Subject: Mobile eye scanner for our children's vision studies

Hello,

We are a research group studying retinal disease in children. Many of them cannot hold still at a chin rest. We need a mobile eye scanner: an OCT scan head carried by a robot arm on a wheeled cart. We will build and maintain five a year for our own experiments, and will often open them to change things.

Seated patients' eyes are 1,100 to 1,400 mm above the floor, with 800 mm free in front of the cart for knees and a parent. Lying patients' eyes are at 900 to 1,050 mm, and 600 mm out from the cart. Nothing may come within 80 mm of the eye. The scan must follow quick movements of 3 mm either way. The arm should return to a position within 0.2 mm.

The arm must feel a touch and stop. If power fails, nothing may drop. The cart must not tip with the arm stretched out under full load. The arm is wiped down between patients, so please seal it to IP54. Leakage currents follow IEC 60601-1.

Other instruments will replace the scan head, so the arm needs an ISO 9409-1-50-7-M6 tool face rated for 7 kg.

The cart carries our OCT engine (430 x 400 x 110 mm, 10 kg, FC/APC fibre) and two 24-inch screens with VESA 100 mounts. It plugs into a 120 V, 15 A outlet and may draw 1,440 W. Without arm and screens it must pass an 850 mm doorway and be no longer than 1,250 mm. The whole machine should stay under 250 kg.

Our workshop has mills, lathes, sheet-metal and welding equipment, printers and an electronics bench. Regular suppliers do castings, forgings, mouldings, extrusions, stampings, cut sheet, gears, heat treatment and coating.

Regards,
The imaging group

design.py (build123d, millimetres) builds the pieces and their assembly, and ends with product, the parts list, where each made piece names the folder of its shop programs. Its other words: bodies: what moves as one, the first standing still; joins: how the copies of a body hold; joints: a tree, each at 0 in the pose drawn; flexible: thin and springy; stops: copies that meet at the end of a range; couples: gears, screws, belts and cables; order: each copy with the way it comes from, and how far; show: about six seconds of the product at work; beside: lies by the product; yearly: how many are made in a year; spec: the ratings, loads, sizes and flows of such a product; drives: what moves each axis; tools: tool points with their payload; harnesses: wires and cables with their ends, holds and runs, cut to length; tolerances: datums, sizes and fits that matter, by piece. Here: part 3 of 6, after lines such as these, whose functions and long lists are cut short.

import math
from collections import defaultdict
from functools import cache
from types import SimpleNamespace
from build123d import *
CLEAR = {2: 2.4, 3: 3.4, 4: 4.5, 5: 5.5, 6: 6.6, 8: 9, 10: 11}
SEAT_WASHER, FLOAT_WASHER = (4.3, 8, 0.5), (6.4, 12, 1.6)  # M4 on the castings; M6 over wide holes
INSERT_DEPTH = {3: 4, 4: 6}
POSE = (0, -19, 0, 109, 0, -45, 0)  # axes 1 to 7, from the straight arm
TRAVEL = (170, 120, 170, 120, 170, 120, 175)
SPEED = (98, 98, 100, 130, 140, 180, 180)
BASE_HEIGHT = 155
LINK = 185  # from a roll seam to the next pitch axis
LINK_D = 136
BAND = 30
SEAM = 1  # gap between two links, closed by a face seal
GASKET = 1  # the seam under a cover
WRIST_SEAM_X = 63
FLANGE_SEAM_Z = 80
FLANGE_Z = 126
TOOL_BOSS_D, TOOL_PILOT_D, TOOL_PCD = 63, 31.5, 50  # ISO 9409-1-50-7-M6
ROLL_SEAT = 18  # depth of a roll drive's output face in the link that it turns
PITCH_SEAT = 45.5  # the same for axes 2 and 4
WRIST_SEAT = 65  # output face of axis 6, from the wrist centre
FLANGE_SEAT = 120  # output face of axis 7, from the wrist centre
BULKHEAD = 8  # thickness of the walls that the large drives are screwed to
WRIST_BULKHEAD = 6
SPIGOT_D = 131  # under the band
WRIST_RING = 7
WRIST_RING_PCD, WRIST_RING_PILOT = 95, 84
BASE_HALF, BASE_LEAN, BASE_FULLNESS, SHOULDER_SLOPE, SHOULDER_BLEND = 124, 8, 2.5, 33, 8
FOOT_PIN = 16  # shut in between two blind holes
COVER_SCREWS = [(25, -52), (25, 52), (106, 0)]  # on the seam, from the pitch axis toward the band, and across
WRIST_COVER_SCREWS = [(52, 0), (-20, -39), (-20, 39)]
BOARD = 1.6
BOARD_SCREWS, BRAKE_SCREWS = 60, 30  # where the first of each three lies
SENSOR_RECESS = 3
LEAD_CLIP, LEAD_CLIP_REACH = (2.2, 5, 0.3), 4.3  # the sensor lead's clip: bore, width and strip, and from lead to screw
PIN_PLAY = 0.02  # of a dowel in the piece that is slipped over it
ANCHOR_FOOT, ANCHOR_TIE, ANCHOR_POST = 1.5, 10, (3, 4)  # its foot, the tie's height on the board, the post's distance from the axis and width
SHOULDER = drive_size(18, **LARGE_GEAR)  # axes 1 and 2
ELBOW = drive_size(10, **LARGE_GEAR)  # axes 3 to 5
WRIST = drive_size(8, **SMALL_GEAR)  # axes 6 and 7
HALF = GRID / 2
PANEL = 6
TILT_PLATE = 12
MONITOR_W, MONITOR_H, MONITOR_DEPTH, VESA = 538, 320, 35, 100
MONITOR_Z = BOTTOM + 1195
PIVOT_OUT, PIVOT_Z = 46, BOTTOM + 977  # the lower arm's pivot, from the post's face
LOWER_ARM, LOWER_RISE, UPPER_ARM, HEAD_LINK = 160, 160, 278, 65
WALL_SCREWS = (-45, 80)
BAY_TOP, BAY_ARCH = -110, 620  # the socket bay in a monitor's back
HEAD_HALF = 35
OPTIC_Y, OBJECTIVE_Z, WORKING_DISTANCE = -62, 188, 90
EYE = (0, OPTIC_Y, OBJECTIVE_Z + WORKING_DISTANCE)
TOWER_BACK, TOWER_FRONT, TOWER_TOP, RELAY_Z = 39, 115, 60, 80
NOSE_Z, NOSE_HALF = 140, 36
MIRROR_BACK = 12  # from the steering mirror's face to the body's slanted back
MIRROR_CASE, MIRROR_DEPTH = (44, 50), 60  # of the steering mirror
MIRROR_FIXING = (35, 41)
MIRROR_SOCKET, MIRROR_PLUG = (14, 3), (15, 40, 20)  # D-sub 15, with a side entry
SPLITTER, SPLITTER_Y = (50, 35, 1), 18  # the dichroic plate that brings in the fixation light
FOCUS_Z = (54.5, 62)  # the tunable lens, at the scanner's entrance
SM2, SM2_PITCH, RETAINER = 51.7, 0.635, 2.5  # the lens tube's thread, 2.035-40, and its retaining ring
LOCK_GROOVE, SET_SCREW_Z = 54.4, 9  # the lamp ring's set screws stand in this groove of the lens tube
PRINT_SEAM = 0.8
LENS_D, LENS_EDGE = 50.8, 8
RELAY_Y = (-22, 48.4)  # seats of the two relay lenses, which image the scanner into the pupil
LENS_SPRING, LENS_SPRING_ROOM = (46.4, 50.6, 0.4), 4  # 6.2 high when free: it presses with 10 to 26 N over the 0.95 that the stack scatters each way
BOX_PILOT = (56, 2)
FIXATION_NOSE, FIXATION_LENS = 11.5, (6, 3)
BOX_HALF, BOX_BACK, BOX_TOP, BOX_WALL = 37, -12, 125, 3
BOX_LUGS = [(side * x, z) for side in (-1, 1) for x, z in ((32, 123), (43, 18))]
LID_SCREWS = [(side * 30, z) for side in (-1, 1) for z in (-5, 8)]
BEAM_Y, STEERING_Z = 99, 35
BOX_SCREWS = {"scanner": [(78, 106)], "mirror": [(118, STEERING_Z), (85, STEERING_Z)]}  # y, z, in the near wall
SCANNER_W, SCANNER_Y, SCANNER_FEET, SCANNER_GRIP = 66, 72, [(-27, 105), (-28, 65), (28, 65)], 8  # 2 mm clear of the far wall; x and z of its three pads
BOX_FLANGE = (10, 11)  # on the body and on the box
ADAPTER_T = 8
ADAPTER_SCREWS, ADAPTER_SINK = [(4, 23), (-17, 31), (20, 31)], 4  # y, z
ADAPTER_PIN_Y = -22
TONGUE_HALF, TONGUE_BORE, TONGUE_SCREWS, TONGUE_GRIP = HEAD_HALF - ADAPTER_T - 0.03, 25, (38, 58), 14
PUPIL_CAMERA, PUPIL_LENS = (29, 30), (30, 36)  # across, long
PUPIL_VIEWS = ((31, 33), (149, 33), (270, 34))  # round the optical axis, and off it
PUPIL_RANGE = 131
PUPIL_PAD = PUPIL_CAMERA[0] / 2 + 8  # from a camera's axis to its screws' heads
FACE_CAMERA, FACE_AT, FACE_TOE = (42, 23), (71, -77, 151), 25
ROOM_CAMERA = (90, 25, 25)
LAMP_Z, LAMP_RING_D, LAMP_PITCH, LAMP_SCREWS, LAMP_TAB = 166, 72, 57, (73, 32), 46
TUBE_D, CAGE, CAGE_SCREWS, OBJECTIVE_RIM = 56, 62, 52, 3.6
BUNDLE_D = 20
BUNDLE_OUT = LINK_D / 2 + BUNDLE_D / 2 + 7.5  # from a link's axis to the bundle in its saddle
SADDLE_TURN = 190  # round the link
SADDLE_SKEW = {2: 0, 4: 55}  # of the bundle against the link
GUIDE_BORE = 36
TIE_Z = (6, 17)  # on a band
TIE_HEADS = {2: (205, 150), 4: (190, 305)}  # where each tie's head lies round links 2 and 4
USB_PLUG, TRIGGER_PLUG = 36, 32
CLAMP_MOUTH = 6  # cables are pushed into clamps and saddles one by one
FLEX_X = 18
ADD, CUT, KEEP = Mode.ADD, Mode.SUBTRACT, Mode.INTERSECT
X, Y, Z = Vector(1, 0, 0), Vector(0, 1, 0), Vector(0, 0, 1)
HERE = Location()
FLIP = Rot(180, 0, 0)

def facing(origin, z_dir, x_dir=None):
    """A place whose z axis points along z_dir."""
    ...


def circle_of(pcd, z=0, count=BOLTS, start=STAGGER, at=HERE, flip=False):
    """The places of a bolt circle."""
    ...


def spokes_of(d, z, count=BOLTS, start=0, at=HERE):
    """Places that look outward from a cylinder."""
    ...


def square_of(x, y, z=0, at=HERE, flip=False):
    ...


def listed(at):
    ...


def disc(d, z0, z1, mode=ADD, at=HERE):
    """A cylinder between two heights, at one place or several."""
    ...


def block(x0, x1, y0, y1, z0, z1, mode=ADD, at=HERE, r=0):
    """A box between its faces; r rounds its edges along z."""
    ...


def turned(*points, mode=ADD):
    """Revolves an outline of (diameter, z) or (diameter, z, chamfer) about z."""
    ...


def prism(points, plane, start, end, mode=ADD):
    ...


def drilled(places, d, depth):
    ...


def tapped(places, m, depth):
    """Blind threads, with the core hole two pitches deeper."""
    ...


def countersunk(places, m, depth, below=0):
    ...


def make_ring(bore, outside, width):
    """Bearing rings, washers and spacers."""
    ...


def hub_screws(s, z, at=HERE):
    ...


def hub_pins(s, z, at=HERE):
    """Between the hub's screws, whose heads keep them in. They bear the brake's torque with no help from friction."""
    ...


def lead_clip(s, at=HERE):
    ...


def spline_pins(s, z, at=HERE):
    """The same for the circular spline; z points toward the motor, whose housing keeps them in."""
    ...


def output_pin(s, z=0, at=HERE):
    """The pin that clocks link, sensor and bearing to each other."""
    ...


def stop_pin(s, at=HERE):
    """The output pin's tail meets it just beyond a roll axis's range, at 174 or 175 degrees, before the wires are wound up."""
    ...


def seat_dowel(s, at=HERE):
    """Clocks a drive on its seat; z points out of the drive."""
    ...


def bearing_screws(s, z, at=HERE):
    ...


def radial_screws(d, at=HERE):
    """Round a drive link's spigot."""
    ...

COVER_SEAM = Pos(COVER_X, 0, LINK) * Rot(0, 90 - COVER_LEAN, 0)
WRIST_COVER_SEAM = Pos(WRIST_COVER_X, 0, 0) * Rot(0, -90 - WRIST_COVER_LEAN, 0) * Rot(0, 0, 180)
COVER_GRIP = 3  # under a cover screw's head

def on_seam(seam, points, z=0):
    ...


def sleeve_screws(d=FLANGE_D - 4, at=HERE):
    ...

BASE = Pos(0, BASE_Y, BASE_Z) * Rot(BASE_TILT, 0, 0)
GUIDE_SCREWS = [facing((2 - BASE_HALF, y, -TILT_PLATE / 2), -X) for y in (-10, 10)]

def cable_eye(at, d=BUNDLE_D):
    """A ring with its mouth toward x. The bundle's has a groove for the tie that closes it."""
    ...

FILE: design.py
def make_earth_terminal():
    with BuildPart() as terminal:
        block(-10, 26, -10, 10, 0, PANEL, r=2)
        block(12, 26, -6, 6, 0, 16, r=1)
        disc(6, 16, 19, at=Pos(19, 0))
        disc(CLEAR[8], 0, PANEL, CUT)
    return terminal.part


def make_mains_plug():
    """NEMA 5-15P; it lies on the floor with its cord toward +x."""
    with BuildPart() as plug:
        block(-14, 14, 0, 26, -36, 0, at=facing((0, 0, 0), X), r=5)
        block(-52, -36, -0.75, 0.75, 5, 11.35, at=[Pos(0, y) for y in (-6.35, 6.35)])
        disc(4.75, -57, -36, at=facing((0, 0, 20), X))
    return plug.part


# ================================================================ Monitors and their arms
ELBOW_Z = PIVOT_Z + LOWER_RISE


def make_arm_wall_plate():
    with BuildPart() as plate:
        block(-HALF, HALF, -62, 99, 0, PANEL, at=facing((0, 0, 0), X), r=12)
        block(0, PIVOT_OUT, -16, 16, -30, 0)
        disc(38, -30, 0, at=Pos(PIVOT_OUT, 0))
        disc(16, 0, 25, at=Pos(PIVOT_OUT, 0))
        drilled([facing((PANEL, 0, z), X) for z in WALL_SCREWS], CLEAR[8], PANEL)
    return plate.part

def make_arm_lower_link():
    with BuildPart() as link:
        prism([(0, 6), (LOWER_ARM, LOWER_RISE - 48), (LOWER_ARM, LOWER_RISE - 2), (0, 52)], Plane.XZ, -17, 17)
        fillet(link.edges().filter_by(lambda edge: edge.length > LOWER_ARM), 9)
        for side in (-1, 1):  # the sunk panel in each flank
            block(-68, 68, -8, 8, -1.5, 0, CUT, facing((LOWER_ARM / 2, side * 17, LOWER_RISE / 2 + 2), Y * side, (LOWER_ARM, 0, LOWER_RISE - 54)), r=6)
        turned((0, 0), (40, 0), (40, 58, 6), (0, 58))
        disc(44, LOWER_RISE - 52, LOWER_RISE, at=Pos(LOWER_ARM, 0))
        disc(16, LOWER_RISE, LOWER_RISE + 25, at=Pos(LOWER_ARM, 0))
        disc(16, 0, 26, CUT)
    return link.part


SPRING_LINK_CLIPS = [facing((x, 0, z), X) for x, z in ((70, -3), (190, 4))]


def make_arm_spring_link():
    rise = MONITOR_Z - ELBOW_Z
    with BuildPart() as link:
        prism([(8, 2), (UPPER_ARM - 8, rise - 40), (UPPER_ARM - 8, rise + 24), (8, 64)], Plane.XZ, -23, 23)
        fillet(link.edges().filter_by(lambda edge: edge.length > UPPER_ARM / 2), 12)
        turned((0, 0), (44, 0), (44, 56, 10), (0, 56))
        disc(10, -24.5, 24.5, at=[facing((x, 0, z), Y) for x, z in ((30, 36), (UPPER_ARM - 40, rise - 10))])  # heads of the pivot screws
        prism([(82, 14), (82, -16), (178, -11), (178, 20)], Plane.XZ, -13, 13)  # cable cover
        prism([(82, 9), (82, -14), (178, -9), (178, 15)], Plane.XZ, -11, 11, CUT)
        block(82, 178, -CLAMP_MOUTH / 2, CLAMP_MOUTH / 2, -16, 0, CUT)
        disc(21, -7, 7, at=SPRING_LINK_CLIPS)
        disc(12.5, -7, 7, CUT, SPRING_LINK_CLIPS)
        block(-CLAMP_MOUTH / 2, CLAMP_MOUTH / 2, -12, 0, -7, 7, CUT, SPRING_LINK_CLIPS)
        disc(40, rise - 46, rise + 20, at=Pos(UPPER_ARM, 0))
        disc(64, rise - 14, rise + 30, CUT, Pos(UPPER_ARM, 0))
        disc(16, rise - 14, rise + 10, at=Pos(UPPER_ARM, 0))
        disc(16, 0, 26, CUT)
    return link.part


VESA_FACE = facing((0, HEAD_LINK, 0), -Y)


def make_arm_tilt_head():
    with BuildPart() as head:
        block(-58, 58, -58, 58, 0, 3, at=VESA_FACE, r=8)
        disc(110, 0, 3, CUT, circle_of(196, 0, 4, 0, VESA_FACE))
        disc(60, 3, 14, at=VESA_FACE)
        block(-14, 14, 0, HEAD_LINK - 10, -14, 16)
        disc(36, -20, 20, at=facing((0, 34, 4), X))
        disc(36, -14, 20)
        disc(16, -14, 11, CUT)
        drilled(square_of(VESA, VESA, 3, VESA_FACE), CLEAR[4], 3)  # VESA 100
    return head.part


def make_monitor():
    """Drawn with its VESA face on z = 0 and its screen below."""
    with BuildPart() as monitor:
        block(-MONITOR_W / 2, MONITOR_W / 2, -MONITOR_H / 2, MONITOR_H / 2, -MONITOR_DEPTH, 12 - MONITOR_DEPTH, r=4)
        for z, inset, radius in ((12 - MONITOR_DEPTH, 3, 4), (-6, 36, 24), (5, 85, 40)):
            with BuildSketch(Plane.XY.offset(z)):
                RectangleRounded(MONITOR_W - 2.4 * inset, MONITOR_H - 1.3 * inset, radius)
        loft()
        block(-61, 61, -61, 61, 0, 6, CUT, r=4)
        with BuildSketch(Plane.XY.offset(13 - MONITOR_DEPTH)):  # the arched socket bay
            with Locations((0, BAY_TOP - BAY_ARCH + 1)):
                Circle(BAY_ARCH)
            with Locations((0, BAY_TOP)):
                Rectangle(MONITOR_W, MONITOR_H, align=(Align.CENTER, Align.MAX), mode=KEEP)
        extrude(amount=MONITOR_DEPTH, mode=CUT)
        block(-165, 165, -71, -70, 4, 6, CUT)  # seam of the back cover
        block(-255, -200, -70, -5, -15, 6, CUT, r=3)  # recess for the rating plate
        block(-30, 30, -92, -78, 1, 6, CUT, r=3)
        block(6 - MONITOR_W / 2, MONITOR_W / 2 - 6, 16 - MONITOR_H / 2, MONITOR_H / 2 - 6, -MONITOR_DEPTH, 1 - MONITOR_DEPTH, CUT)
        drilled(square_of(VESA, VESA), 4, 10)
    return monitor.part


def make_monitor_screen():
    with BuildPart() as screen:
        block(7.5 - MONITOR_W / 2, MONITOR_W / 2 - 7.5, 17.5 - MONITOR_H / 2, MONITOR_H / 2 - 7.5, -MONITOR_DEPTH, 1 - MONITOR_DEPTH)
    return screen.part


# ================================================================ Scan head
SIDE_VIEW = Plane(origin=(0, 0, 0), x_dir=Z, z_dir=-X)  # outlines in (z, y)
OPTIC = Pos(0, OPTIC_Y)
RELAY = facing((0, 0, RELAY_Z), Y)
MIRROR = facing((0, OPTIC_Y, RELAY_Z), (0, -1, -1))  # z points out through the slanted back
MIRROR_SCREWS = (58, 52)
MIRROR_PLATE = 7
PUPIL_PLACES = [Pos(EYE) * Rot(0, 0, round_axis + 90) * Rot(-off_axis, 0, 0) * Pos(0, 0, -PUPIL_RANGE - PUPIL_LENS[1]) for round_axis, off_axis in PUPIL_VIEWS]
FACE_PLACES = [Pos(side * FACE_AT[0], *FACE_AT[1:]) * Rot(0, -side * FACE_TOE, 0) for side in (1, -1)]
ROOM_PLACE = Pos(-68, 96, 51) * Rot(12, 0, 90)  # the back of the third face camera, upright on the far side; it looks at the patient and the room
ROOM_PAD, ROOM_SCREWS = 3.5, 45
MIRROR_PLUG_PLACE = MIRROR * Pos(*MIRROR_SOCKET, MIRROR_DEPTH)
BRACKET_SCREWS = [(-56, 118), (-88, 104), (-52, 88)]  # y, z
BRACKET_T = 5
HEAD_EYE = Pos(-HEAD_HALF - BUNDLE_D / 2 - 0.5, 34, TOWER_BACK + 8) * Rot(0, 0, 180)
TIE_BRIDGE = Pos(56, FACE_AT[1], 80)
DRIVER_PLACE = facing((HEAD_HALF, -27, 66), X, (0, 1, 0.6))
FLEX_ADAPTER = Pos(FLEX_X, BOX_TOP - 16, BOX_BACK)
SPLITTER_PLACE = facing((0, SPLITTER_Y, RELAY_Z), (1, 1, 0))
FIXATION = facing((-HEAD_HALF, SPLITTER_Y, RELAY_Z), -X)
COLLIMATOR = facing((-BOX_HALF - 8, BEAM_Y, STEERING_Z), -X)


def on_side(points, side, x):
    return [facing((side * x, y, z), X * side) for y, z in points]


def box_screws(unit, x=BOX_HALF):
    return on_side(BOX_SCREWS[unit], 1, x)


def scanner_feet(y):
    return [facing((x, y, z), -Y) for x, z in SCANNER_FEET]


def box_lugs(y, direction=Y):
    return [facing((x, y, z), direction) for x, z in BOX_LUGS]


def tongue_screws(z):
    return square_of(*TONGUE_SCREWS, z, flip=True)


def insert_holes(places, m):
    drilled(places, m + 1, INSERT_DEPTH[m] + 3)


def pupil_screws(place, y):
    return [place * facing((x, y, -22), Y) for x in (-10, 10)]


def room_screws(at=HERE, grip=0):
    return [at * Pos(side * ROOM_SCREWS / 2, 0, -grip) * FLIP for side in (-1, 1)]


def box_flange(y0, y1):
    """The ridge and the four lugs on which body and box meet."""
    block(-BOX_HALF - 4, BOX_HALF + 4, y0, y1, 10, TOWER_FRONT + 3)
    disc(14, y0, y1, at=box_lugs(0))


def make_head_adapter():
    """Its floor also closes the tool flange's bore and spare threads."""
    with BuildPart() as adapter:
        block(-HEAD_HALF, HEAD_HALF, -HEAD_HALF, HEAD_HALF, 0, TOWER_BACK, r=3)
        block(ADAPTER_T - HEAD_HALF, HEAD_HALF - ADAPTER_T, -HEAD_HALF, HEAD_HALF, ADAPTER_T, TOWER_BACK, CUT)
        disc(TOOL_PILOT_D - 0.03, -2.5, 0)  # ISO 9409-1-50-7-M6
        drilled(circle_of(TOOL_PCD, ADAPTER_T, 4, 45), CLEAR[6], ADAPTER_T)
        drilled(Pos(0, TOOL_PCD / 2, ADAPTER_T), 6.02, ADAPTER_T)
        drilled(Pos(0, ADAPTER_PIN_Y, ADAPTER_T), 6, ADAPTER_T)
        for side in (-1, 1):
            with Locations(*on_side(ADAPTER_SCREWS, side, HEAD_HALF)):
                CounterBoreHole(CLEAR[4] / 2, 5, ADAPTER_SINK, ADAPTER_T)
    return adapter.part


def make_head_tongue():
    """Screwed flat on the body's inserts. It stands on the adapter's floor and pin, and the adapter's walls close on it."""
    with BuildPart() as tongue:
        block(-TONGUE_HALF, TONGUE_HALF, -HEAD_HALF, HEAD_HALF, ADAPTER_T, TOWER_BACK, r=1)
        drilled(Pos(0, 0, TOWER_BACK), TONGUE_BORE, TOWER_BACK)
        drilled(circle_of(TOOL_PCD, ADAPTER_T, 4, 45, flip=True), 11.5, 7)  # over the heads of the flange's screws
        drilled(Pos(0, ADAPTER_PIN_Y, ADAPTER_T) * FLIP, 6 + PIN_PLAY, FOOT_PIN / 2 + 2)
        with Locations(*tongue_screws(ADAPTER_T)):
            CounterBoreHole(CLEAR[4] / 2, 3.75, TOWER_BACK - ADAPTER_T - TONGUE_GRIP, TOWER_BACK)
        for side in (-1, 1):
            tapped(on_side(ADAPTER_SCREWS, side, TONGUE_HALF), 4, 10)
    return tongue.part


def make_head_body():
    """The optical bench: relay tower, mirror seat and nose, printed in one piece."""
    slant, chin = RELAY_Z + OPTIC_Y - MIRROR_BACK * math.sqrt(2), OPTIC_Y - NOSE_HALF
    with BuildPart() as body:
        prism([(TOWER_BACK, TOWER_TOP), (TOWER_FRONT, TOWER_TOP), (TOWER_FRONT, OPTIC_Y + NOSE_HALF), (NOSE_Z, OPTIC_Y + NOSE_HALF, 2), (NOSE_Z, chin, 2), (NOSE_Z - 12, chin),
               (NOSE_Z - 20, chin - 10), (slant - chin + 10, chin - 10), (TOWER_BACK, slant - TOWER_BACK)], SIDE_VIEW, -HEAD_HALF, HEAD_HALF)
        chamfer(body.edges().filter_by(Axis.Y).filter_by(lambda edge: abs(edge.center().Z - TOWER_FRONT) < 1), 2.5)
        box_flange(TOWER_TOP - BOX_FLANGE[0], TOWER_TOP)
        turned((0, TOWER_BACK - 3), (TONGUE_BORE - 0.4, TOWER_BACK - 3, 0.6), (TONGUE_BORE - 0.4, TOWER_BACK), (0, TOWER_BACK))  # pilot for the tongue
        disc(BOX_PILOT[0] + 0.5, TOWER_TOP - BOX_PILOT[1] - 0.6, TOWER_TOP, CUT, RELAY)
        disc(LENS_D + 0.3, RELAY_Y[0], TOWER_TOP, CUT, RELAY)
        disc(LENS_D - 4, OPTIC_Y, TOWER_TOP, CUT, RELAY)
        disc(LENS_D - 5, RELAY_Z, NOSE_Z, CUT, OPTIC)
        disc(LENS_D + 1, -18, MIRROR_BACK, CUT, MIRROR)
        disc(9, TOWER_FRONT, TOWER_FRONT + 8, at=Pos(0, 36))
        cable_eye(HEAD_EYE)
        insert_holes(Pos(0, 36, TOWER_FRONT + 8), 3)  # for an outer fixation target
        drilled(FIXATION, 8.2, 11)
        for y0, y1 in ((OPTIC_Y + NOSE_HALF, 30), (42, TOWER_TOP - BOX_FLANGE[0])):  # the seam down the tower's front
            block(-PRINT_SEAM / 2, PRINT_SEAM / 2, y0, y1, TOWER_FRONT - PRINT_SEAM / 2, TOWER_FRONT, CUT)
        drilled(box_lugs(TOWER_TOP), CLEAR[4], BOX_FLANGE[0])
        insert_holes(tongue_screws(TOWER_BACK), 4)
        insert_holes(square_of(CAGE_SCREWS, CAGE_SCREWS, NOSE_Z, OPTIC) + square_of(*MIRROR_SCREWS, MIRROR_BACK, MIRROR) + square_of(28, 14, 0, DRIVER_PLACE), 3)
        for side in (-1, 1):
            insert_holes(on_side(BRACKET_SCREWS, side, HEAD_HALF), 3)
    return body.part


def make_scanner_box():
    inside = BOX_HALF - BOX_WALL
    with BuildPart() as box:
        block(-BOX_HALF, BOX_HALF, TOWER_TOP, BOX_TOP, BOX_BACK, TOWER_FRONT)
        chamfer(box.edges().filter_by(Axis.Y), 2.5)
        block(-PRINT_SEAM / 2, PRINT_SEAM / 2, TOWER_TOP, BOX_TOP, TOWER_FRONT - PRINT_SEAM / 2, TOWER_FRONT, CUT)  # seams, down the front and along the sides
        for side in (-1, 1):
            block(side * (BOX_HALF - PRINT_SEAM / 2), side * BOX_HALF, TOWER_TOP + 18, TOWER_TOP + 18 + PRINT_SEAM, BOX_BACK, TOWER_BACK, CUT)
            block(side * (BOX_HALF - PRINT_SEAM / 2), side * BOX_HALF, TOWER_TOP, TOWER_TOP + 18, TOWER_BACK - PRINT_SEAM, TOWER_BACK, CUT)
        box_flange(TOWER_TOP, TOWER_TOP + BOX_FLANGE[1])
        disc(BOX_PILOT[0], TOWER_TOP - BOX_PILOT[1], TOWER_TOP, at=RELAY)
        disc(LENS_D + 0.5, 0, RELAY_Y[1] + LENS_EDGE + LENS_SPRING_ROOM, CUT, RELAY)  # seat of the lenses' spring
        wall, flank = ROOM_PLACE.position.X + BOX_HALF - 1, -ROOM_CAMERA[1] / 2 - 0.5
        block(-ROOM_SCREWS / 2 - 6, ROOM_SCREWS / 2 + 6, -9, 9, -ROOM_PAD, 0, at=ROOM_PLACE, r=4)  # the third face camera's seat, on its arm
        block(-10, 10, wall, 0, -ROOM_PAD, 0, at=ROOM_PLACE)
        block(-10, 10, wall, flank, 0, 8, at=ROOM_PLACE)
        block(-inside, inside, TOWER_TOP + 6, BOX_TOP, BOX_BACK + BOX_WALL, TOWER_FRONT - BOX_WALL, CUT)
        for side in (-1, 1):
            block(side * 25, side * inside, BOX_TOP - 12, BOX_TOP, BOX_BACK + BOX_WALL, 13)
        disc(10, TOWER_TOP - SCANNER_Y, 0, at=scanner_feet(TOWER_TOP))
        drilled(scanner_feet(TOWER_TOP), CLEAR[3] + 0.4, SCANNER_Y - TOWER_TOP)
        drilled(scanner_feet(TOWER_TOP), 6.5, SCANNER_Y - TOWER_TOP - SCANNER_GRIP)
        disc(LENS_D - 4, 0, TOWER_TOP + 6, CUT, RELAY)
        block(-5.5, 23.5, BEAM_Y - 14.5, BEAM_Y + 14.5, TOWER_FRONT - BOX_WALL, TOWER_FRONT, CUT, r=2)
        drilled(COLLIMATOR, 12.2, 12)
        drilled(box_lugs(TOWER_TOP, -Y), CLEAR[4], BOX_FLANGE[1])
        drilled(room_screws(ROOM_PLACE, ROOM_PAD), CLEAR[3], ROOM_PAD)
        insert_holes([facing((x, BOX_TOP, z), Y) for x, z in LID_SCREWS], 3)
        drilled(box_screws("scanner") + box_screws("mirror"), CLEAR[3], BOX_WALL)
    return box.part


def make_box_lid():
    with BuildPart() as lid:
        block(-BOX_HALF, BOX_HALF, BOX_TOP, BOX_TOP + BOX_WALL, BOX_BACK, TOWER_FRONT)
        chamfer(lid.edges().filter_by(Axis.Y), 2.5)
        block(-22, 30, BOX_TOP + BOX_WALL, BOX_TOP + BOX_WALL + 2, 30, 75)
        block(-9, 9, BOX_TOP, BOX_TOP + 10, 90, 108, CUT)
        block(10, 26, BOX_TOP, BOX_TOP + 10, FOCUS_Z[0] - 1, FOCUS_Z[1] + 1, CUT)
        drilled([facing((x, BOX_TOP + BOX_WALL, z), Y) for x, z in LID_SCREWS], CLEAR[3], BOX_WALL)
    return lid.part


def make_scanner():
    """Two galvanometers in their block: the beam comes in from behind and leaves downward. It seats on three pads and against the near wall only."""
    inside = BOX_HALF - BOX_WALL
    with BuildPart() as scanner:
        block(inside - SCANNER_W, inside, SCANNER_Y, 120, FOCUS_Z[1], TOWER_FRONT - BOX_WALL - 1)
        block(-5, 23, BEAM_Y - 14, BEAM_Y + 14, 100, 124, r=2)
        disc(22, 124, 132, at=Pos(9, BEAM_Y))
        block(2, 16, BEAM_Y - 5, BEAM_Y + 9, 132, 139)
        block(-8, 8, 120, 146, 91, 107)
        disc(14, FOCUS_Z[1], RELAY_Z + 8, CUT, Pos(0, BEAM_Y))
        disc(20, SCANNER_Y, BEAM_Y + 8, CUT, RELAY)
        drilled(box_screws("scanner", inside) + scanner_feet(SCANNER_Y), 3, 7)
    return scanner.part


def make_fold_mirror():
    """Its two screws, under the lid, aim the beam at the scanner."""
    inside = BOX_HALF - BOX_WALL
    with BuildPart() as mount:
        prism([(-18, STEERING_Z - 20), (20, STEERING_Z + 18), (inside, STEERING_Z + 18), (inside, STEERING_Z - 20)], Plane.XZ, -122, -78)
        disc(15, -2, 0, at=facing((0, BEAM_Y, STEERING_Z), (-1, 0, 1)))
        disc(7, 122, 124.5, at=[facing((x, 0, STEERING_Z + x - 16), Y) for x in (4, 22)])
        drilled(box_screws("mirror", inside), 3, 7)
    return mount.part


def make_focus_lens():
    with BuildPart() as lens:
        block(-15, FLEX_X + 7, BEAM_Y - 15, BEAM_Y + 15, *FOCUS_Z, r=3)
        block(FLEX_X - 7, FLEX_X + 7, BEAM_Y, BOX_TOP + 5, *FOCUS_Z)  # socket
        disc(10, *FOCUS_Z, CUT, Pos(0, BEAM_Y))
        disc(10, FOCUS_Z[0] + 1, FOCUS_Z[1] - 1, at=Pos(0, BEAM_Y))
    return lens.part


def mirror_fixing(z, at=HERE):
    return square_of(*MIRROR_FIXING, z, at, True)


def make_steering_mirror():
    """Stands in the objective's focal plane, so that its tilt shifts the beam across the pupil."""
    (wide, high), seat = MIRROR_CASE, MIRROR_BACK + MIRROR_PLATE
    with BuildPart() as mirror_unit:
        turned((0, 0), (wide - 1, 0, 0.5), (wide - 1, seat), (0, seat))
        block(-wide / 2, wide / 2, -high / 2, high / 2, seat, MIRROR_DEPTH, r=2)
        d_sub_shell(Pos(*MIRROR_SOCKET, MIRROR_DEPTH), CUT)
        drilled(mirror_fixing(seat), 3, 7)
    return mirror_unit.part


def d_sub_shell(at=HERE, mode=ADD):
    block(-4.2, 4.2, -12.6, 12.6, -6, 0, mode, at, r=2.5)


def make_mirror_plug_shell():
    _, long, _ = MIRROR_PLUG
    with BuildPart() as shell:
        block(-6.3, 6.3, 0.5 - long / 2, long / 2 - 0.5, 3.5, 4.5, r=1)
        block(-5.4, 5.4, -13.8, 13.8, 0, 3.5, r=2.5)
        d_sub_shell()
        disc(4.8, 0, 3.5, at=[Pos(0, y) for y in (-16.65, 16.65)])  # jack screws
    return shell.part


def make_mirror_plug_hood():
    wide, long, high = MIRROR_PLUG
    with BuildPart() as hood:
        prism([(-long / 2, 4.5), (long / 2, 4.5), (long / 2, high, 2), (-long / 2, high, 11)], Plane.YZ, -wide / 2, wide / 2)
    return hood.part


def make_fixation_light():
    """A pinhole that its ring sets 10.9 behind an f 10 lens. The light heads for a point 125 ahead, and the lower relay lens brings that
    into the objective's focal plane, so that the eye sees a sharp dot at infinity. The nose also keeps the relay spacer from turning."""
    (d, thick), nose = FIXATION_LENS, -FIXATION_NOSE
    with BuildPart() as light:
        turned((0, 1.5), (d - 1, 1.5), (d - 1, nose + thick), (d, nose + thick), (d, nose), (8, nose, 0.4), (8, 0), (12, 0), (12, 3), (9, 3), (9, 3.6), (11, 3.6), (11, 7, 0.5), (0, 7))
    return light.part


def make_fixation_lens():
    (d, thick), nose = FIXATION_LENS, -FIXATION_NOSE
    with BuildPart() as lens:
        with BuildSketch(Plane.XZ):
            with BuildLine():
                Polyline((0, nose), (0, nose + thick), (d / 2, nose + thick), (d / 2, nose + 1))
                TangentArc((0, nose), (d / 2, nose + 1), tangent=(1, 0))
            make_face()
        revolve(axis=Axis.Z)
    return lens.part


def make_flex_adapter():
    with BuildPart() as adapter:
        block(-12, 12, -10, 10, -7, 0, r=2)
    return adapter.part


def make_collimator():
    with BuildPart() as collimator:
        turned((0, -16), (12, -16, 0.5), (12, 0), (15, 0), (15, 3), (8, 3), (8, 9), (0, 9))  # FC/APC socket
    return collimator.part


def make_lens():
    with BuildPart() as lens:
        with BuildSketch(Plane.XZ):
            with BuildLine():
                Polyline((0, LENS_EDGE + 4), (0, 0), (LENS_D / 2, 0), (LENS_D / 2, LENS_EDGE), (LENS_D / 2 - 2.4, LENS_EDGE))
                TangentArc((0, LENS_EDGE + 4), (LENS_D / 2 - 2.4, LENS_EDGE), tangent=(1, 0))
            make_face()
        revolve(axis=Axis.Z)
    return lens.part


def make_relay_spacer():
    here, length = (RELAY * Pos(0, 0, RELAY_Y[0] + LENS_EDGE)).inverse(), RELAY_Y[1] - RELAY_Y[0] - LENS_EDGE
    long, _, thick = (size / 2 + 0.15 for size in SPLITTER)
    with BuildPart() as spacer:
        add(make_ring(LENS_D - 4, LENS_D - 0.2, length))
        block(-long, long, -LENS_D, LENS_D, -thick, thick, CUT, here * SPLITTER_PLACE)
        block(-5, 5, -4.2, 4.2, -14, 0, CUT, here * FIXATION, r=4.1)  # a slot, so that the spring alone seats the stack
    return spacer.part


def make_lens_spring():
    """A washer with three waves, drawn at its working height."""
    bore, outside, thick = LENS_SPRING
    with BuildPart() as wave:
        for angle in range(0, 121, 10):
            rise = (LENS_SPRING_ROOM - thick) * math.sin(math.radians(1.5 * angle)) ** 2
            with BuildSketch(Rot(0, 0, angle) * Plane.XZ.location):
                with Locations((bore / 2, rise)):
                    Rectangle((outside - bore) / 2, thick, align=Align.MIN)
        loft()
    with BuildPart() as spring:
        add([Rot(0, 0, 120 * k) * wave.part for k in range(3)])
    return spring.part


def make_dichroic_mirror():
    with BuildPart() as glass:
        Box(*SPLITTER)
    return glass.part


OBJECTIVE_SEAT = OBJECTIVE_Z - 16


def make_lens_tube():
    with BuildPart() as tube:
        block(-CAGE / 2, CAGE / 2, -CAGE / 2, CAGE / 2, NOSE_Z, NOSE_Z + 12, r=4)
        disc(TUBE_D, NOSE_Z, OBJECTIVE_Z - 4)
        disc(LENS_D - 4, NOSE_Z, OBJECTIVE_Z, CUT)
        disc(51, OBJECTIVE_SEAT, OBJECTIVE_Z, CUT)
        disc(SM2, OBJECTIVE_SEAT + LENS_EDGE - 1, OBJECTIVE_Z, CUT)
        add(Pos(0, 0, LAMP_Z + SET_SCREW_Z - 1.7) * make_ring(LOCK_GROOVE, TUBE_D, 3.4), mode=CUT)
        drilled(square_of(CAGE_SCREWS, CAGE_SCREWS, NOSE_Z + 12), CLEAR[3], 12)
    return tube.part


def make_objective_ring():
    """The white rim, ahead of the objective's retaining ring."""
    spigot = OBJECTIVE_SEAT + LENS_EDGE + RETAINER + 0.3
    with BuildPart() as ring:
        turned((47, spigot), (50.8, spigot, 0.4), (50.8, OBJECTIVE_Z - OBJECTIVE_RIM), (61, OBJECTIVE_Z - OBJECTIVE_RIM), (61, OBJECTIVE_Z, 1), (54, OBJECTIVE_Z), (47, OBJECTIVE_Z - 3))
    return ring.part


def make_retaining_ring():
    with BuildPart() as ring:
        add(make_ring(46, SM2, RETAINER))
        block(-SM2, SM2, -0.6, 0.6, RETAINER - 0.6, RETAINER, CUT, Rot(0, 0, 20))  # for the spanner
    return ring.part


def lamp_outline():
    with BuildSketch(mode=Mode.PRIVATE) as ring:
        Circle(LAMP_RING_D / 2)
        with GridLocations(LAMP_PITCH, LAMP_PITCH, 2, 2):
            Circle(6.5)
        with GridLocations(*LAMP_SCREWS, 2, 2):
            Circle(5.5)
        fillet(ring.vertices().filter_by(lambda v: abs(Vector(v).length - LAMP_RING_D / 2) < 0.01 and abs(v.Y) > 1), 1)
        Circle(TUBE_D / 2 + 0.15, mode=CUT)
    return ring.sketch


def lamp_set_screws(d, at=HERE):
    return spokes_of(d, SET_SCREW_Z, 4, at=at)[1:3]


def make_lamp_ring():
    """Its two set screws stand in the lens tube's groove."""
    length = OBJECTIVE_Z - OBJECTIVE_RIM - LAMP_Z
    with BuildPart() as ring:
        extrude(lamp_outline(), length, dir=Z)
        disc(5.1, 0, length, CUT, square_of(LAMP_PITCH, LAMP_PITCH))
        disc(4, 0, length, CUT, square_of(*LAMP_SCREWS))
        drilled(lamp_set_screws(LAMP_RING_D), 4, 9)
    return ring.part


def make_lamp_board():
    with BuildPart() as board:
        extrude(lamp_outline(), BOARD, dir=Z)
        block(-12, 12, -LAMP_TAB, -31, 0, BOARD, r=1.5)
        disc(3.2, 0, BOARD, CUT, square_of(*LAMP_SCREWS))
    return board.part


def make_light_pipe():
    with BuildPart() as pipe:
        disc(5, 0, 17)
        fillet(pipe.edges().sort_by(Axis.Z)[-1], 2)
    return pipe.part


def make_lamp_driver():
    with BuildPart() as module:
        block(-18, 18, -11, 11, 0, 3, r=2)
        block(-9.5, 9.5, -8, 8, 3, 8, r=1)
        drilled(square_of(28, 14, 3), CLEAR[3], 3)
    return module.part


def usb_tongue(at=HERE, mode=ADD):
    block(-4.2, 4.2, -1.3, 1.3, -6, 0, mode, at, r=1.2)


def make_pupil_camera():
    """Looks along z; its +y face lies on the bracket."""
    half, length = PUPIL_CAMERA[0] / 2, PUPIL_CAMERA[1]
    with BuildPart() as camera:
        block(-half, half, -half, half, -length, 0, r=1.5)
        drilled(HERE, 25.4, 4.5)  # C-mount
        drilled(pupil_screws(HERE, half), 3, 4.5)
        usb_tongue(Pos(0, 7.5, -length) * FLIP, CUT)
        drilled(Pos(0, -7, -length) * FLIP, 8, 4)
    return camera.part


def make_pupil_lens():
    d, length = PUPIL_LENS
    with BuildPart() as lens:
        turned((0, -4), (25.4, -4), (25.4, 0), (d - 2, 0), (d - 2, 6), (d, 6), (d, 15), (d - 2, 15), (d - 2, 18), (d, 18), (d, 27), (d - 2, 27), (d - 2, 29), (d + 1, 29), (d + 1, length, 0.6),
               (d - 5, length), (d - 5, length - 3), (0, length - 3))
    return lens.part


def make_lens_filter():
    with BuildPart() as glass:
        disc(PUPIL_LENS[0] - 5, PUPIL_LENS[1] - 3, PUPIL_LENS[1] - 1)
    return glass.part


def make_face_camera():
    half, depth = FACE_CAMERA[0] / 2, FACE_CAMERA[1]
    with BuildPart() as camera:
        block(-half, half, -half, half, -depth, 0, r=6)
        chamfer(camera.faces().sort_by(Axis.Z)[0].edges(), 1.5)
        block(2 - half, half - 2, 2 - half, half - 2, -1, 0, CUT, r=4.5)
        with BuildSketch(Plane.XY.offset(-9)):  # the seam of its case
            Rectangle(2 * half, 2 * half)
            RectangleRounded(2 * half - 0.8, 2 * half - 0.8, 5.6, mode=CUT)
        extrude(amount=0.5, mode=CUT)
        drilled([Pos(0, y, -depth) * FLIP for y in (-10, 10)], 3, 5)
        usb_tongue(facing((0, -half, -15), -Y), CUT)
    return camera.part


def make_face_camera_window():
    half = FACE_CAMERA[0] / 2 - 2
    with BuildPart() as window:
        block(-half, half, -half, half, -1, 0, r=4.5)
        drilled([Pos(0, y) for y in (-9, 9)], 7, 0.4)
    return window.part


def make_room_camera():
    wide, high, deep = ROOM_CAMERA
    with BuildPart() as camera:
        block(-wide / 2, wide / 2, -high / 2, high / 2, 0, deep, r=9)
        drilled([Pos(x, 0, deep) for x in (-32, -18, 10, 32)], 9, 0.6)
        drilled(room_screws(), 3, 5)
        usb_tongue(facing((-wide / 2, 0, deep / 2), -X, Z), CUT)
    return camera.part


def make_usb_plug():
    with BuildPart() as plug:
        block(-9, 9, -4, 4, 0, USB_PLUG - 7, r=2)
        usb_tongue()
        disc(7, 0, USB_PLUG)
        disc(4, 0, USB_PLUG - 3, at=[Pos(x, 0) for x in (-8, 8)])  # locking screws
    return plug.part


def make_trigger_plug():
    with BuildPart() as plug:
        turned((0, -4), (8, -4), (8, 0), (11, 0), (11, 16, 0.6), (9, 16), (9, 22), (6, TRIGGER_PLUG), (0, TRIGGER_PLUG))
    return plug.part


def pupil_pad(place):
    half, length = PUPIL_CAMERA[0] / 2, PUPIL_CAMERA[1]
    block(-half, half, half, PUPIL_PAD, -length, -1, at=place)


def pupil_pad_holes(place):
    drilled(pupil_screws(place, PUPIL_PAD), CLEAR[3], PUPIL_PAD - PUPIL_CAMERA[0] / 2)
    disc(6.5, 0, 16, CUT, pupil_screws(place, PUPIL_PAD))


def make_side_bracket(side):
    """Carries one pupil camera and one face camera."""
    pupil, face, wall = PUPIL_PLACES[0], FACE_PLACES[0], HEAD_HALF + BRACKET_T
    back = (face * Pos(0, 0, -FACE_CAMERA[1] - 3.5)).position
    with BuildPart() as bracket:
        prism([(80, -46, 3), (98, -46), (98, -22, 3), (114, -22), (126, -30), (126, -94, 3), (98, -94), (80, -78)], SIDE_VIEW, -wall, -HEAD_HALF)
        pupil_pad(pupil)
        loft([Face(Wire.make_polygon([(pupil * Pos(x, PUPIL_CAMERA[0] / 2 + 7, z)).position for x, z in ((-6, -28), (6, -28), (6, -6), (-6, -6))])),
              Face(Wire.make_polygon([(wall - 1, y, z) for y, z in ((-40, 100), (-26, 100), (-32, 124), (-46, 124))]))])
        block(-11, 11, -16, 16, -FACE_CAMERA[1] - 4, -FACE_CAMERA[1], at=face, r=3)
        prism([(back.X - 9, back.Z - 4.2), (back.X + 5, back.Z + 2.3), (back.X + 5, 84, 14), (wall - 1, 84), (wall - 1, 102), (back.X - 9, 102, 6)], Plane.XZ, -FACE_AT[1] - 6, -FACE_AT[1] + 6)
        drilled([face * Pos(0, y, -FACE_CAMERA[1]) for y in (-10, 10)], CLEAR[3], 4)
        drilled(on_side(BRACKET_SCREWS, 1, wall), CLEAR[3], BRACKET_T)
        block(-3, 3, -5, 5, 0, 4, at=TIE_BRIDGE)
        block(-3, 3, -2.5, 2.5, 1.5, 4, CUT, TIE_BRIDGE)
        if side < 0:
            mirror(about=Plane.YZ, mode=Mode.REPLACE)
        pupil_pad_holes(PUPIL_PLACES[side < 0])
    return bracket.part


def make_lower_bracket():
    """Closes the body's slanted back. It carries the steering mirror, and the lower pupil camera on a yoke round the mirror's case."""
    pupil, outside, end = PUPIL_PLACES[2], MIRROR_BACK + MIRROR_PLATE, MIRROR_DEPTH - 2
    side, under = (size / 2 + 0.5 for size in MIRROR_CASE)
    corners = [MIRROR * Pos(0, 33, outside - 1), pupil * Pos(0, 21, -4), pupil * Pos(0, 21, -29), MIRROR * Pos(0, under + 1, end), MIRROR * Pos(0, under + 1, outside - 1)]
    with BuildPart() as bracket:
        block(-HEAD_HALF, HEAD_HALF, -34, 34, MIRROR_BACK, outside, at=MIRROR, r=4)
        prism([(-8, outside), (16, end), (under + 4, end), (under + 4, outside)], Plane(MIRROR * Plane.YZ.location), -side - 3, side + 3)
        block(-side, side, -under, under, outside, MIRROR_DEPTH, CUT, MIRROR)
        prism([(c.position.Z, c.position.Y) for c in corners], SIDE_VIEW, -6, 6)
        pupil_pad(pupil)
        pupil_pad_holes(pupil)
        disc(MIRROR_CASE[0] - 0.5, MIRROR_BACK, outside, CUT, MIRROR)
        countersunk(mirror_fixing(MIRROR_BACK, MIRROR), 3, MIRROR_PLATE, 0.5)
        drilled(square_of(*MIRROR_SCREWS, outside, MIRROR), CLEAR[3], MIRROR_PLATE)
    return bracket.part


SADDLE_EYES = {n: Pos(BUNDLE_OUT, 0, BAND / 2 - 1) * Rot(skew, 0, 0) for n, skew in SADDLE_SKEW.items()}
BASE_EYE = Pos(-BASE_HALF - 14, 40, 90) * Rot(15, 0, 0)


def make_bundle_guide():
    """Stands on the tilted plate's edge; the outer bundle slides through its ring as the shoulder draws on it."""
    edge = 2 - BASE_HALF
    with BuildPart() as guide:
        prism([(-17, -TILT_PLATE), (17, -TILT_PLATE), (21, 86), (8, 86, 4), (-17, 0)], Plane.YZ, edge - 15, edge - 3)
        block(edge - 3, edge, -17, 17, -TILT_PLATE, -0.5)
        with Locations(BASE_EYE):
            Torus(GUIDE_BORE / 2 + 5, 5)
        disc(CLEAR[5], 0, 15, CUT, GUIDE_SCREWS)
    return guide.part


def make_bundle_saddle(n):
    """Lies on a band over its two ties, and grips the outer bundle."""
    with BuildPart() as saddle:
        block(LINK_D / 2 - 3, BUNDLE_OUT - BUNDLE_D / 2 - 0.5, -12, 12, 2, BAND - 4)
        block(-BUNDLE_D / 2 - 2, 0, -8, 8, -6, 6, at=SADDLE_EYES[n])
        cable_eye(SADDLE_EYES[n])
        disc(LINK_D, 0, BAND, CUT)
        for z in TIE_Z:
            disc(LINK_D + 3, z - 2.4, z + 2.4, CUT)
    return saddle.part


def make_band_tie():
    with BuildPart() as tie:
        turned((LINK_D, -2.3), (LINK_D + 3, -2.3), (LINK_D + 3, 2.3), (LINK_D, 2.3))
        block(LINK_D / 2 + 0.5, LINK_D / 2 + 7, -4, 4, -3.8, 3.8, r=1)
    return tie.part


# ================================================================ Where each copy goes, and in what order
PLACES, BODIES, JOINS = defaultdict(list), defaultdict(list, cart=[]), []
JOINTS, COUPLES, DRIVES = [], [], []


def put(piece, place, body="cart"):
    PLACES[piece].append(place)
    BODIES[body].append(f"{piece}-{len(PLACES[piece])}")
    return BODIES[body][-1]


def copies(piece, shape):
    return [place * shape for place in PLACES[piece]]


def spot(place, x=0, y=0, z=0):
    return [round(v, 3) for v in (place * Pos(x, y, z)).position]


def way(place, v=Z):
    return [round(c, 6) for c in (place * Pos(v)).position - place.position]


def step(names, direction=None, travel=0):
    return {"put": listed(names), **({"from": list(direction), "travel": travel} if direction else {})}


def group(name, steps, direction, travel):
    return [{"group": name, "steps": steps}, step("@" + name, direction, travel)]


def join(a, b, how):
    JOINS.append([a, b, how])
    return a


def fit(piece, places, body="cart", travel=None, into=None, how="press"):
    """Puts in screws, pins or inserts, each along its own z axis: one step for each direction."""
    by_way = defaultdict(list)
    for place in listed(places):
        by_way[tuple(way(place))].append(name := put(piece, place, body))
        if into:
            join(name, into, how)
    return [step(names, direction, travel or int(piece.partition(",")[0].rpartition("x")[2]) + 2) for direction, names in by_way.items()]


def locked(screw, places, body):
    return fit(screw + ", thread lock", places, body)

def hinge(name, on, moves, place, axis=Z, **more):
    JOINTS.append({"name": name, "type": "hinge", "on": on, "moves": moves, "at": spot(place), "axis": way(place, axis), **more})


# ---------------------------------------------------------------- Arm
LINK_1 = BASE * Pos(0, 0, BASE_HEIGHT) * Rot(0, 0, POSE[0])
LINK_2 = LINK_1 * Pos(0, 0, LINK) * Rot(POSE[1], 0, 0)
LINK_3 = LINK_2 * Pos(0, 0, LINK + BAND) * Rot(0, 0, POSE[2])
LINK_4 = LINK_3 * Pos(0, 0, LINK) * Rot(POSE[3], 0, 0)
LINK_5 = LINK_4 * Pos(0, 0, LINK + BAND) * Rot(0, 0, POSE[4])
LINK_6 = LINK_5 * Pos(0, 0, LINK) * Rot(POSE[5], 0, 0)
HEAD = LINK_6 * Pos(0, 0, FLANGE_Z) * Rot(0, 0, POSE[6])
CASTINGS = {1: LINK_1, 2: LINK_2 * Pos(0, 0, LINK) * Rot(0, 180, 0), 3: LINK_3 * Rot(0, 0, 180), 4: LINK_4 * Pos(0, 0, LINK) * FLIP, 5: LINK_5, 6: LINK_6}
AXES = {  # the drive's size and place, and the frame and direction of the axis
    1: (SHOULDER, LINK_1 * Pos(0, 0, ROLL_SEAT), LINK_1, Z),
    2: (SHOULDER, LINK_2 * facing((PITCH_SEAT, 0, 0), X, Z), LINK_2, X),
    3: (ELBOW, CASTINGS[3] * Pos(0, 0, ROLL_SEAT), LINK_3, Z),
    4: (ELBOW, LINK_4 * facing((-PITCH_SEAT, 0, 0), -X, Z), LINK_4, X),
    5: (ELBOW, LINK_5 * Pos(0, 0, ROLL_SEAT), LINK_5, Z),
    6: (WRIST, LINK_6 * facing((WRIST_SEAT, 0, 0), X, -Z), LINK_6, X),
    7: (WRIST, LINK_6 * facing((0, 0, FLANGE_SEAT), Z, -X), LINK_6, Z)}
for size, words in ((SHOULDER, ("Large", "Shoulder", 8, 160, 140, 176, 65)), (ELBOW, ("Large", "Elbow", 7, 160, 90, 110, 55)), (WRIST, ("Small", "Wrist", 2.5, 120, 22, 40, 45))):
    size.family, size.motor, size.amps, size.ratio, size.rated, size.peak, size.tie_length = words  # rated: the motor's lasting torque x ratio x 0.75, or the gear's mean limit if less
FITTED = {}


def link_name(n):
    return f"link {n}" if n else "lift carriage"


def housing_link(n):
    """The base and the even links house the drives."""
    return link_name(n - n % 2)


def output_frame(n):
    """A pitch drive lies in the link that it turns, so its output is turned back by the pose."""
    _, at, frame, axis = AXES[n]
    return at if n % 2 else at * Rot(0, 0, -POSE[n - 1] * round(Vector(way(at)).dot(Vector(way(frame, axis)))))


def seat_drive(n, wall):
    """Screws drive n to its seat. Its board and leads come after that, as they would not pass the seat's bore."""
    (s, at), d, fixed = AXES[n][:2], FITTED[n], housing_link(n)
    screws = circle_of(s.brake_pcd, BOARD, 3, BOARD_SCREWS, board_frame(n))
    d.board = d.wired = put(f"{s.family} drive board", board_frame(n), fixed)
    heads, washers = circle_of(s.seat_pcd, -s.seat - wall, at=at, flip=True), []
    if s is not WRIST:
        heads, washers = [head * Pos(0, 0, SEAT_WASHER[2]) for head in heads], fit("Hardened washer M4", heads, fixed, 5)
    steps = [*washers, *locked("Cap screw M3x12" if s is WRIST else "Cap screw M4x16", heads, fixed),
             *fit("Board standoff", circle_of(s.brake_pcd, -s.brake_end, 3, BOARD_SCREWS, at, True), fixed, 10), step(d.board, way(at, -Z), 20)]
    if n < len(AXES):  # no bus passes the last drive
        d.anchor = d.wired = put(f"{s.family} wire anchor", board_frame(n), fixed)
        steps += [step(d.anchor, way(at, -Z), 20), *locked("Button screw M3x6", screws.pop(1) * Pos(0, 0, ANCHOR_FOOT), fixed)]
    return steps + locked("Button screw M3x5", screws, fixed)


def board_frame(n):
    s, at = AXES[n][:2]
    return at * Pos(0, 0, -s.board_at) * FLIP


def dowel(size, places, inside, body, into, kind="Dowel"):
    """Presses a pin into the hole at each place, until so much of it is inside."""
    return fit(f"{kind} pin {size[0]}x{size[1]}", [place * Pos(0, 0, -inside) for place in listed(places)], body, into=into)


def gear_pins(s, places, body, into, gear):
    """Pressed into the made piece and bedded in the gear's holes, so that they all bear, with no play."""
    steps = dowel(s.gear_pin, places, s.gear_pin[1] / 2, body, into, "Hardened")
    JOINS.extend([pin, gear, "glue"] for pins in steps for pin in pins["put"])
    return steps


def joint_drive(n):
    """Builds the drive of axis n on the bench."""
    s, at, frame, axis = AXES[n]
    fixed, output, rotor_body, small = housing_link(n), link_name(n - 1 + n % 2), f"rotor {n}", s is WRIST
    front, rear, out = way(at), way(at, -Z), output_frame(n)
    d = FITTED[n] = SimpleNamespace()
    tail = at * Pos(0, 0, 0 if small else SHOULDER.stack - s.stack)  # what lies behind the motor moves up with a shorter stack
    housing, inner, spline = (put(f"{s.family} {p}", at, fixed) for p in ("gear housing", "output bearing inner ring", "circular spline"))
    d.sensor, outer, flexspline, d.foil = (put(f"{s.family} {p}", out, output) for p in ("torque sensor", "output bearing outer ring", "flexspline", "gauge foil"))
    cap, d.brake = (put(f"{s.family} {p}", tail, fixed) for p in ("end cap", "brake"))
    hub, brake_disc, motor_ring = (put(f"{s.family} {p}", tail, rotor_body) for p in ("rotor hub", "brake disc", "motor encoder ring"))
    cam, tube, link_ring = put(f"{s.family} wave generator", at, rotor_body), put(f"{s.motor} cable tube", at, output), put(f"{s.family} link encoder ring", tail, output)
    d.barrel, d.stator = (put(f"{s.motor} {p}", at, fixed) for p in ("motor housing", "stator"))
    shaft, rotor = (put(f"{s.motor} {p}", at, rotor_body) for p in ("rotor shaft", "rotor"))
    seal, gear_seal = put(f"{s.family} shaft seal", at * Pos(0, 0, 1 - s.front_bearing), fixed), put(f"{s.family} gear seal", at * Pos(0, 0, -s.web - 1), fixed)
    tube_seal = put(f"{s.family} tube seal", at * Pos(0, 0, -s.spline_at - 1), rotor_body)
    d.clip = put("Sensor lead clip", lead_clip(s, out), output)
    bearings = [[put(f"{s.family} rotor bearing outer ring", place, fixed), join(put(f"{s.family} rotor bearing inner ring", place, rotor_body), shaft, "press")]
                for place in (at * Pos(0, 0, -depth - s.ball[2]) for depth in (s.front_bearing, s.rear_bearing))]
    tube_bearing = [join(put(f"{s.family} tube bearing {ring} ring", at * Pos(0, 0, -s.brake_end - 2), body), seat, "glue") for ring, body, seat in (("outer", rotor_body, hub), ("inner", output, tube))]
    JOINS.extend([[seal, d.barrel, "press"], [bearings[0][0], d.barrel, "glue"], [bearings[1][0], cap, "glue"], [d.stator, d.barrel, "glue"], [rotor, shaft, "glue"], [cam, shaft, "press"],
                  [hub, shaft, "press"], [motor_ring, hub, "glue"], [tube, d.sensor, "glue"], [link_ring, tube, "glue"], [d.foil, d.sensor, "glue"], [tube_seal, cam, "press"], [gear_seal, inner, "glue"]])
    hinge(f"axis {n}", link_name(n - 1), link_name(n), frame, axis, range=[-TRAVEL[n - 1] - POSE[n - 1], TRAVEL[n - 1] - POSE[n - 1]])
    hinge(rotor_body, fixed, rotor_body, frame, axis)
    COUPLES.append({"follows": rotor_body, "drive": f"axis {n}", "ratio": -s.ratio if n % 2 else s.ratio, "between": [cam, flexspline], "unit": True})
    DRIVES.append({"joint": f"axis {n}", "by": [d.stator, rotor], "rated": s.rated, "peak": s.peak, "speed": SPEED[n - 1], "brake": True})
    sensor = [step(d.sensor), *dowel(s.pin, output_pin(s, at=out), s.pin[1] - s.pin_out, output, d.sensor, "Hardened"), step(d.foil, front, 10),
              step(d.clip, front, 10), *locked("Button screw M3x4", lead_clip(s, out) * Pos(0, LEAD_CLIP_REACH, 2 * LEAD_CLIP[2]), output)]
    gear = [
        step(housing), *dowel(s.dowel, seat_dowel(s, at), s.dowel[1] / 2, fixed, housing), *(dowel(s.stop, stop_pin(s, at), s.stop_in, fixed, housing, "Hardened") if n % 2 else ()),
        step([inner, outer], front, 20), *locked("Cap screw M3x14" if small else "Cap screw M4x16", bearing_screws(s, 1.1 * s.screw - s.spline_at, at), fixed), step(gear_seal, front, 10),
        *gear_pins(s, spline_pins(s, -s.spline_at, at), fixed, housing, spline), step([flexspline, spline], rear, 40), *group(f"sensor {n}", sensor, front, 30),
        *gear_pins(s, hub_pins(s, -s.hub, out), output, d.sensor, flexspline), *locked("Cap screw M4x10" if small else "Cap screw M6x14", hub_screws(s, -SENSOR_RECESS, out), output)]
    motor = [  # the hub and the wave generator are pressed on while both ends of the shaft lie open
        step(d.barrel), step(bearings[0], rear, 50), step(d.stator, rear, 50), *group(rotor_body, [step(shaft), step(rotor, rear, 60)], rear, 70), step(seal, front, 30),
        step(bearings[1], rear, 40), step(cap, rear, 40), step(cam, front, 20), step(hub, rear, 20), step(tube_seal, front, 10), step(tube_bearing, rear, 10)]
    return {"group": f"drive {n}", "steps": [
        *gear, *group(f"motor {n}", motor, rear, 30), *locked(f"Cap screw M{s.screw}x{s.tie_length}", circle_of(s.tie_pcd, -s.cap_end, at=at, flip=True), fixed),
        step([d.brake, brake_disc], rear, 30), *locked("Cap screw M3x14" if small else "Cap screw M3x16", circle_of(s.brake_pcd, -s.brake_end, 3, BRAKE_SCREWS, at, True), fixed),
        step(motor_ring, rear, 20), step(tube, front, 120), step(link_ring, rear, 20)]}


def drive_on_link(n):
    """Screws the bearing and the torque sensor of drive n to the plain link that it turns against."""
    s, at = AXES[n][:2]
    plain = n if n % 2 else n - 1
    face = CASTINGS[plain] * (FLIP if n % 2 else facing((WRIST_SEAM_X if s is WRIST else 0, 0, LINK), -X))
    seal = join(put("Wrist seam seal" if s is WRIST else "Link seam seal", face, link_name(plain)), LINKS[plain], "glue")
    return [step(seal, way(face), 5), joint_drive(n), step(f"@drive {n}", way(at, -Z), 60),
            *locked("Cap screw M3x16" if s is WRIST else "Cap screw M4x22", circle_of(s.out_pcd, -s.flange, at=output_frame(n), flip=True), link_name(plain))]


def close_cover(n):
    kind, seam, screws = ("Wrist", WRIST_COVER_SEAM, WRIST_COVER_SCREWS) if n == 6 else ("Link", COVER_SEAM, COVER_SCREWS)
    at, body = CASTINGS[n] * seam, link_name(n)
    return [step(put(f"{kind} cover gasket", at, body), way(at), 60), step(put(f"{kind} cover", CASTINGS[n], body), way(at), 70),
            *fit("Button screw M3x10", on_seam(at, screws, GASKET + COVER_GRIP), body, 40)]


def drive_link_steps(n):
    """Link 2 or 4: over its pitch drive, then the next link with its roll drive, the band and the cover."""
    at, body, roll = CASTINGS[n], link_name(n), AXES[n + 1][1]
    steps = [*drive_on_link(n), step(LINKS[n], way(at, X), 90), *seat_drive(n, BULKHEAD)]
    onward = [step(LINKS[n + 1]), *drive_on_link(n + 1), step(put("Roll drive ring", roll, body), way(roll, -Z), 90), *seat_drive(n + 1, BULKHEAD)]
    steps += [*group(f"link {n + 1} with its drive", onward, way(roll), 110), *locked("Countersunk screw M5x12", radial_screws(SPIGOT_D - 1, at), body)]
    halves = [join(put("Band half", at * FLIP * Rot(0, 0, turn), body), LINKS[n], "glue") for turn in (0, 180)]  # on tape that peels off for service
    steps += [step(half, way(at, Y * side), 70) for half, side in zip(halves, (-1, 1))]
    saddle = put(SADDLE_NAMES[n], SADDLES[n], body)
    ties = [join(put("Band tie", SADDLES[n] * Pos(0, 0, z) * Rot(0, 0, turn), body), saddle, "tie") for z, turn in zip(TIE_Z, TIE_HEADS[n])]
    JOINS.extend([tie, half, "tie"] for tie in ties for half in halves)
    return steps + close_cover(n) + [step(saddle, way(SADDLES[n], X), 20), {"put": ties, "in_place": "tied"}]


def arm_steps():
    s, flange_drive = WRIST, AXES[7][1]
    steps = [step(LINKS[1]), *drive_on_link(1), step(LINKS[0], way(BASE, -Z), 120), *seat_drive(1, BULKHEAD), *drive_link_steps(2), *drive_link_steps(4),
             *drive_on_link(6), step(LINKS[6], way(LINK_6, -X), 140), *seat_drive(6, WRIST_BULKHEAD)]
    last = joint_drive(7)
    last["steps"] += [step(put("Wrist drive ring", flange_drive, "link 6"), way(flange_drive, -Z), 70), *seat_drive(7, WRIST_BULKHEAD)]
    sleeve = put("Flange sleeve", HEAD, "link 7")
    seal = join(put("Flange seam seal", LINK_6 * Pos(0, 0, FLANGE_SEAM_Z + WRIST_RING + SEAM) * FLIP, "link 7"), sleeve, "glue")
    return steps + [
        *dowel(s.dowel, LINK_6 * Pos(WRIST_RING_PCD / 2, 0, FLANGE_SEAM_Z), s.dowel[1] / 2, "link 6", LINKS[6]),
        last, step("@drive 7", way(HEAD), 70), *locked("Cap screw M3x10", circle_of(WRIST_RING_PCD, FLANGE_SEAM_Z + WRIST_RING - 3, at=LINK_6), "link 6"), *close_cover(6),
        step(put("Tool flange", HEAD, "link 7"), way(HEAD), 40), *locked("Countersunk screw M3x12", circle_of(s.out_pcd, -2, start=0, at=HEAD), "link 7"),
        *group("sleeve", [step(sleeve), step(seal, way(HEAD, -Z), 5)], way(HEAD), 50), *locked("Button screw M3x5", sleeve_screws(at=HEAD), "link 7")]


LINKS = {0: put("Arm base", BASE, link_name(0)), **{n: put(piece, CASTINGS[n], link_name(n)) for n, piece in enumerate(
    ("Plain link", "Drive link", "Plain link", "Drive link", "Forearm link", "Wrist link"), 1)}}
SADDLE_NAMES = {2: "Upper arm saddle", 4: "Forearm saddle"}
SADDLES = {n: frame * Pos(0, 0, LINK) * Rot(0, 0, SADDLE_TURN) for n, frame in ((2, LINK_2), (4, LINK_4))}


# ---------------------------------------------------------------- Scan head
CAMERAS = []  # each camera with its plug, and where the cable leaves that
TRIGGERS = []


def inserts(m, places, into):
    return fit(f"Insert M{m}", [HEAD * p for p in listed(places)], "link 7", 7, into)


def on_head(piece, place=HERE):
    return put(piece, HEAD * place, "link 7")


def head_screws(piece, places):
    return fit(piece, [HEAD * p for p in listed(places)], "link 7")


def plug_in(camera, place, piece="USB plug", length=USB_PLUG, plugs=CAMERAS):
    plug = join(on_head(piece, place), camera, "press")  # plugged in, and held by its own screws or latch
    plugs.append((camera, plug, HEAD * place * Pos(0, 0, length)))
    return step(plug, way(HEAD * place), 8)


def pupil_camera_steps(k):
    at = PUPIL_PLACES[k]
    camera, rear = on_head("Pupil camera", at), at * Pos(0, 0, -PUPIL_CAMERA[1]) * FLIP
    unit = [step(camera), step([on_head("Pupil camera lens", at), on_head("Pupil lens filter", at)], way(HEAD * at), 10),
            plug_in(camera, rear * Pos(0, -7.5)), plug_in(camera, rear * Pos(0, 7), "Trigger plug", TRIGGER_PLUG, TRIGGERS)]
    return [*group(f"pupil camera {k + 1}", unit, way(HEAD * at, -Y), 20), *head_screws("Cap screw M3x12", pupil_screws(at, PUPIL_PAD))]


def side_bracket_steps(k, side):
    bracket, at = on_head(("Right", "Left")[k] + " camera bracket"), FACE_PLACES[k]
    camera = on_head("Face camera", at)
    return [*group(f"side bracket {k + 1}", [step(bracket), *pupil_camera_steps(k)], way(HEAD, X * side), 20),
            *head_screws("Cap screw M3x10", on_side(BRACKET_SCREWS, side, HEAD_HALF + BRACKET_T)),
            step([camera, on_head("Face camera window", at)], way(HEAD * at), 15), *head_screws("Cap screw M3x8", [at * Pos(0, y, -FACE_CAMERA[1] - 4) * FLIP for y in (-10, 10)]),
            plug_in(camera, at * facing((0, -FACE_CAMERA[0] / 2, -15), -Y))]
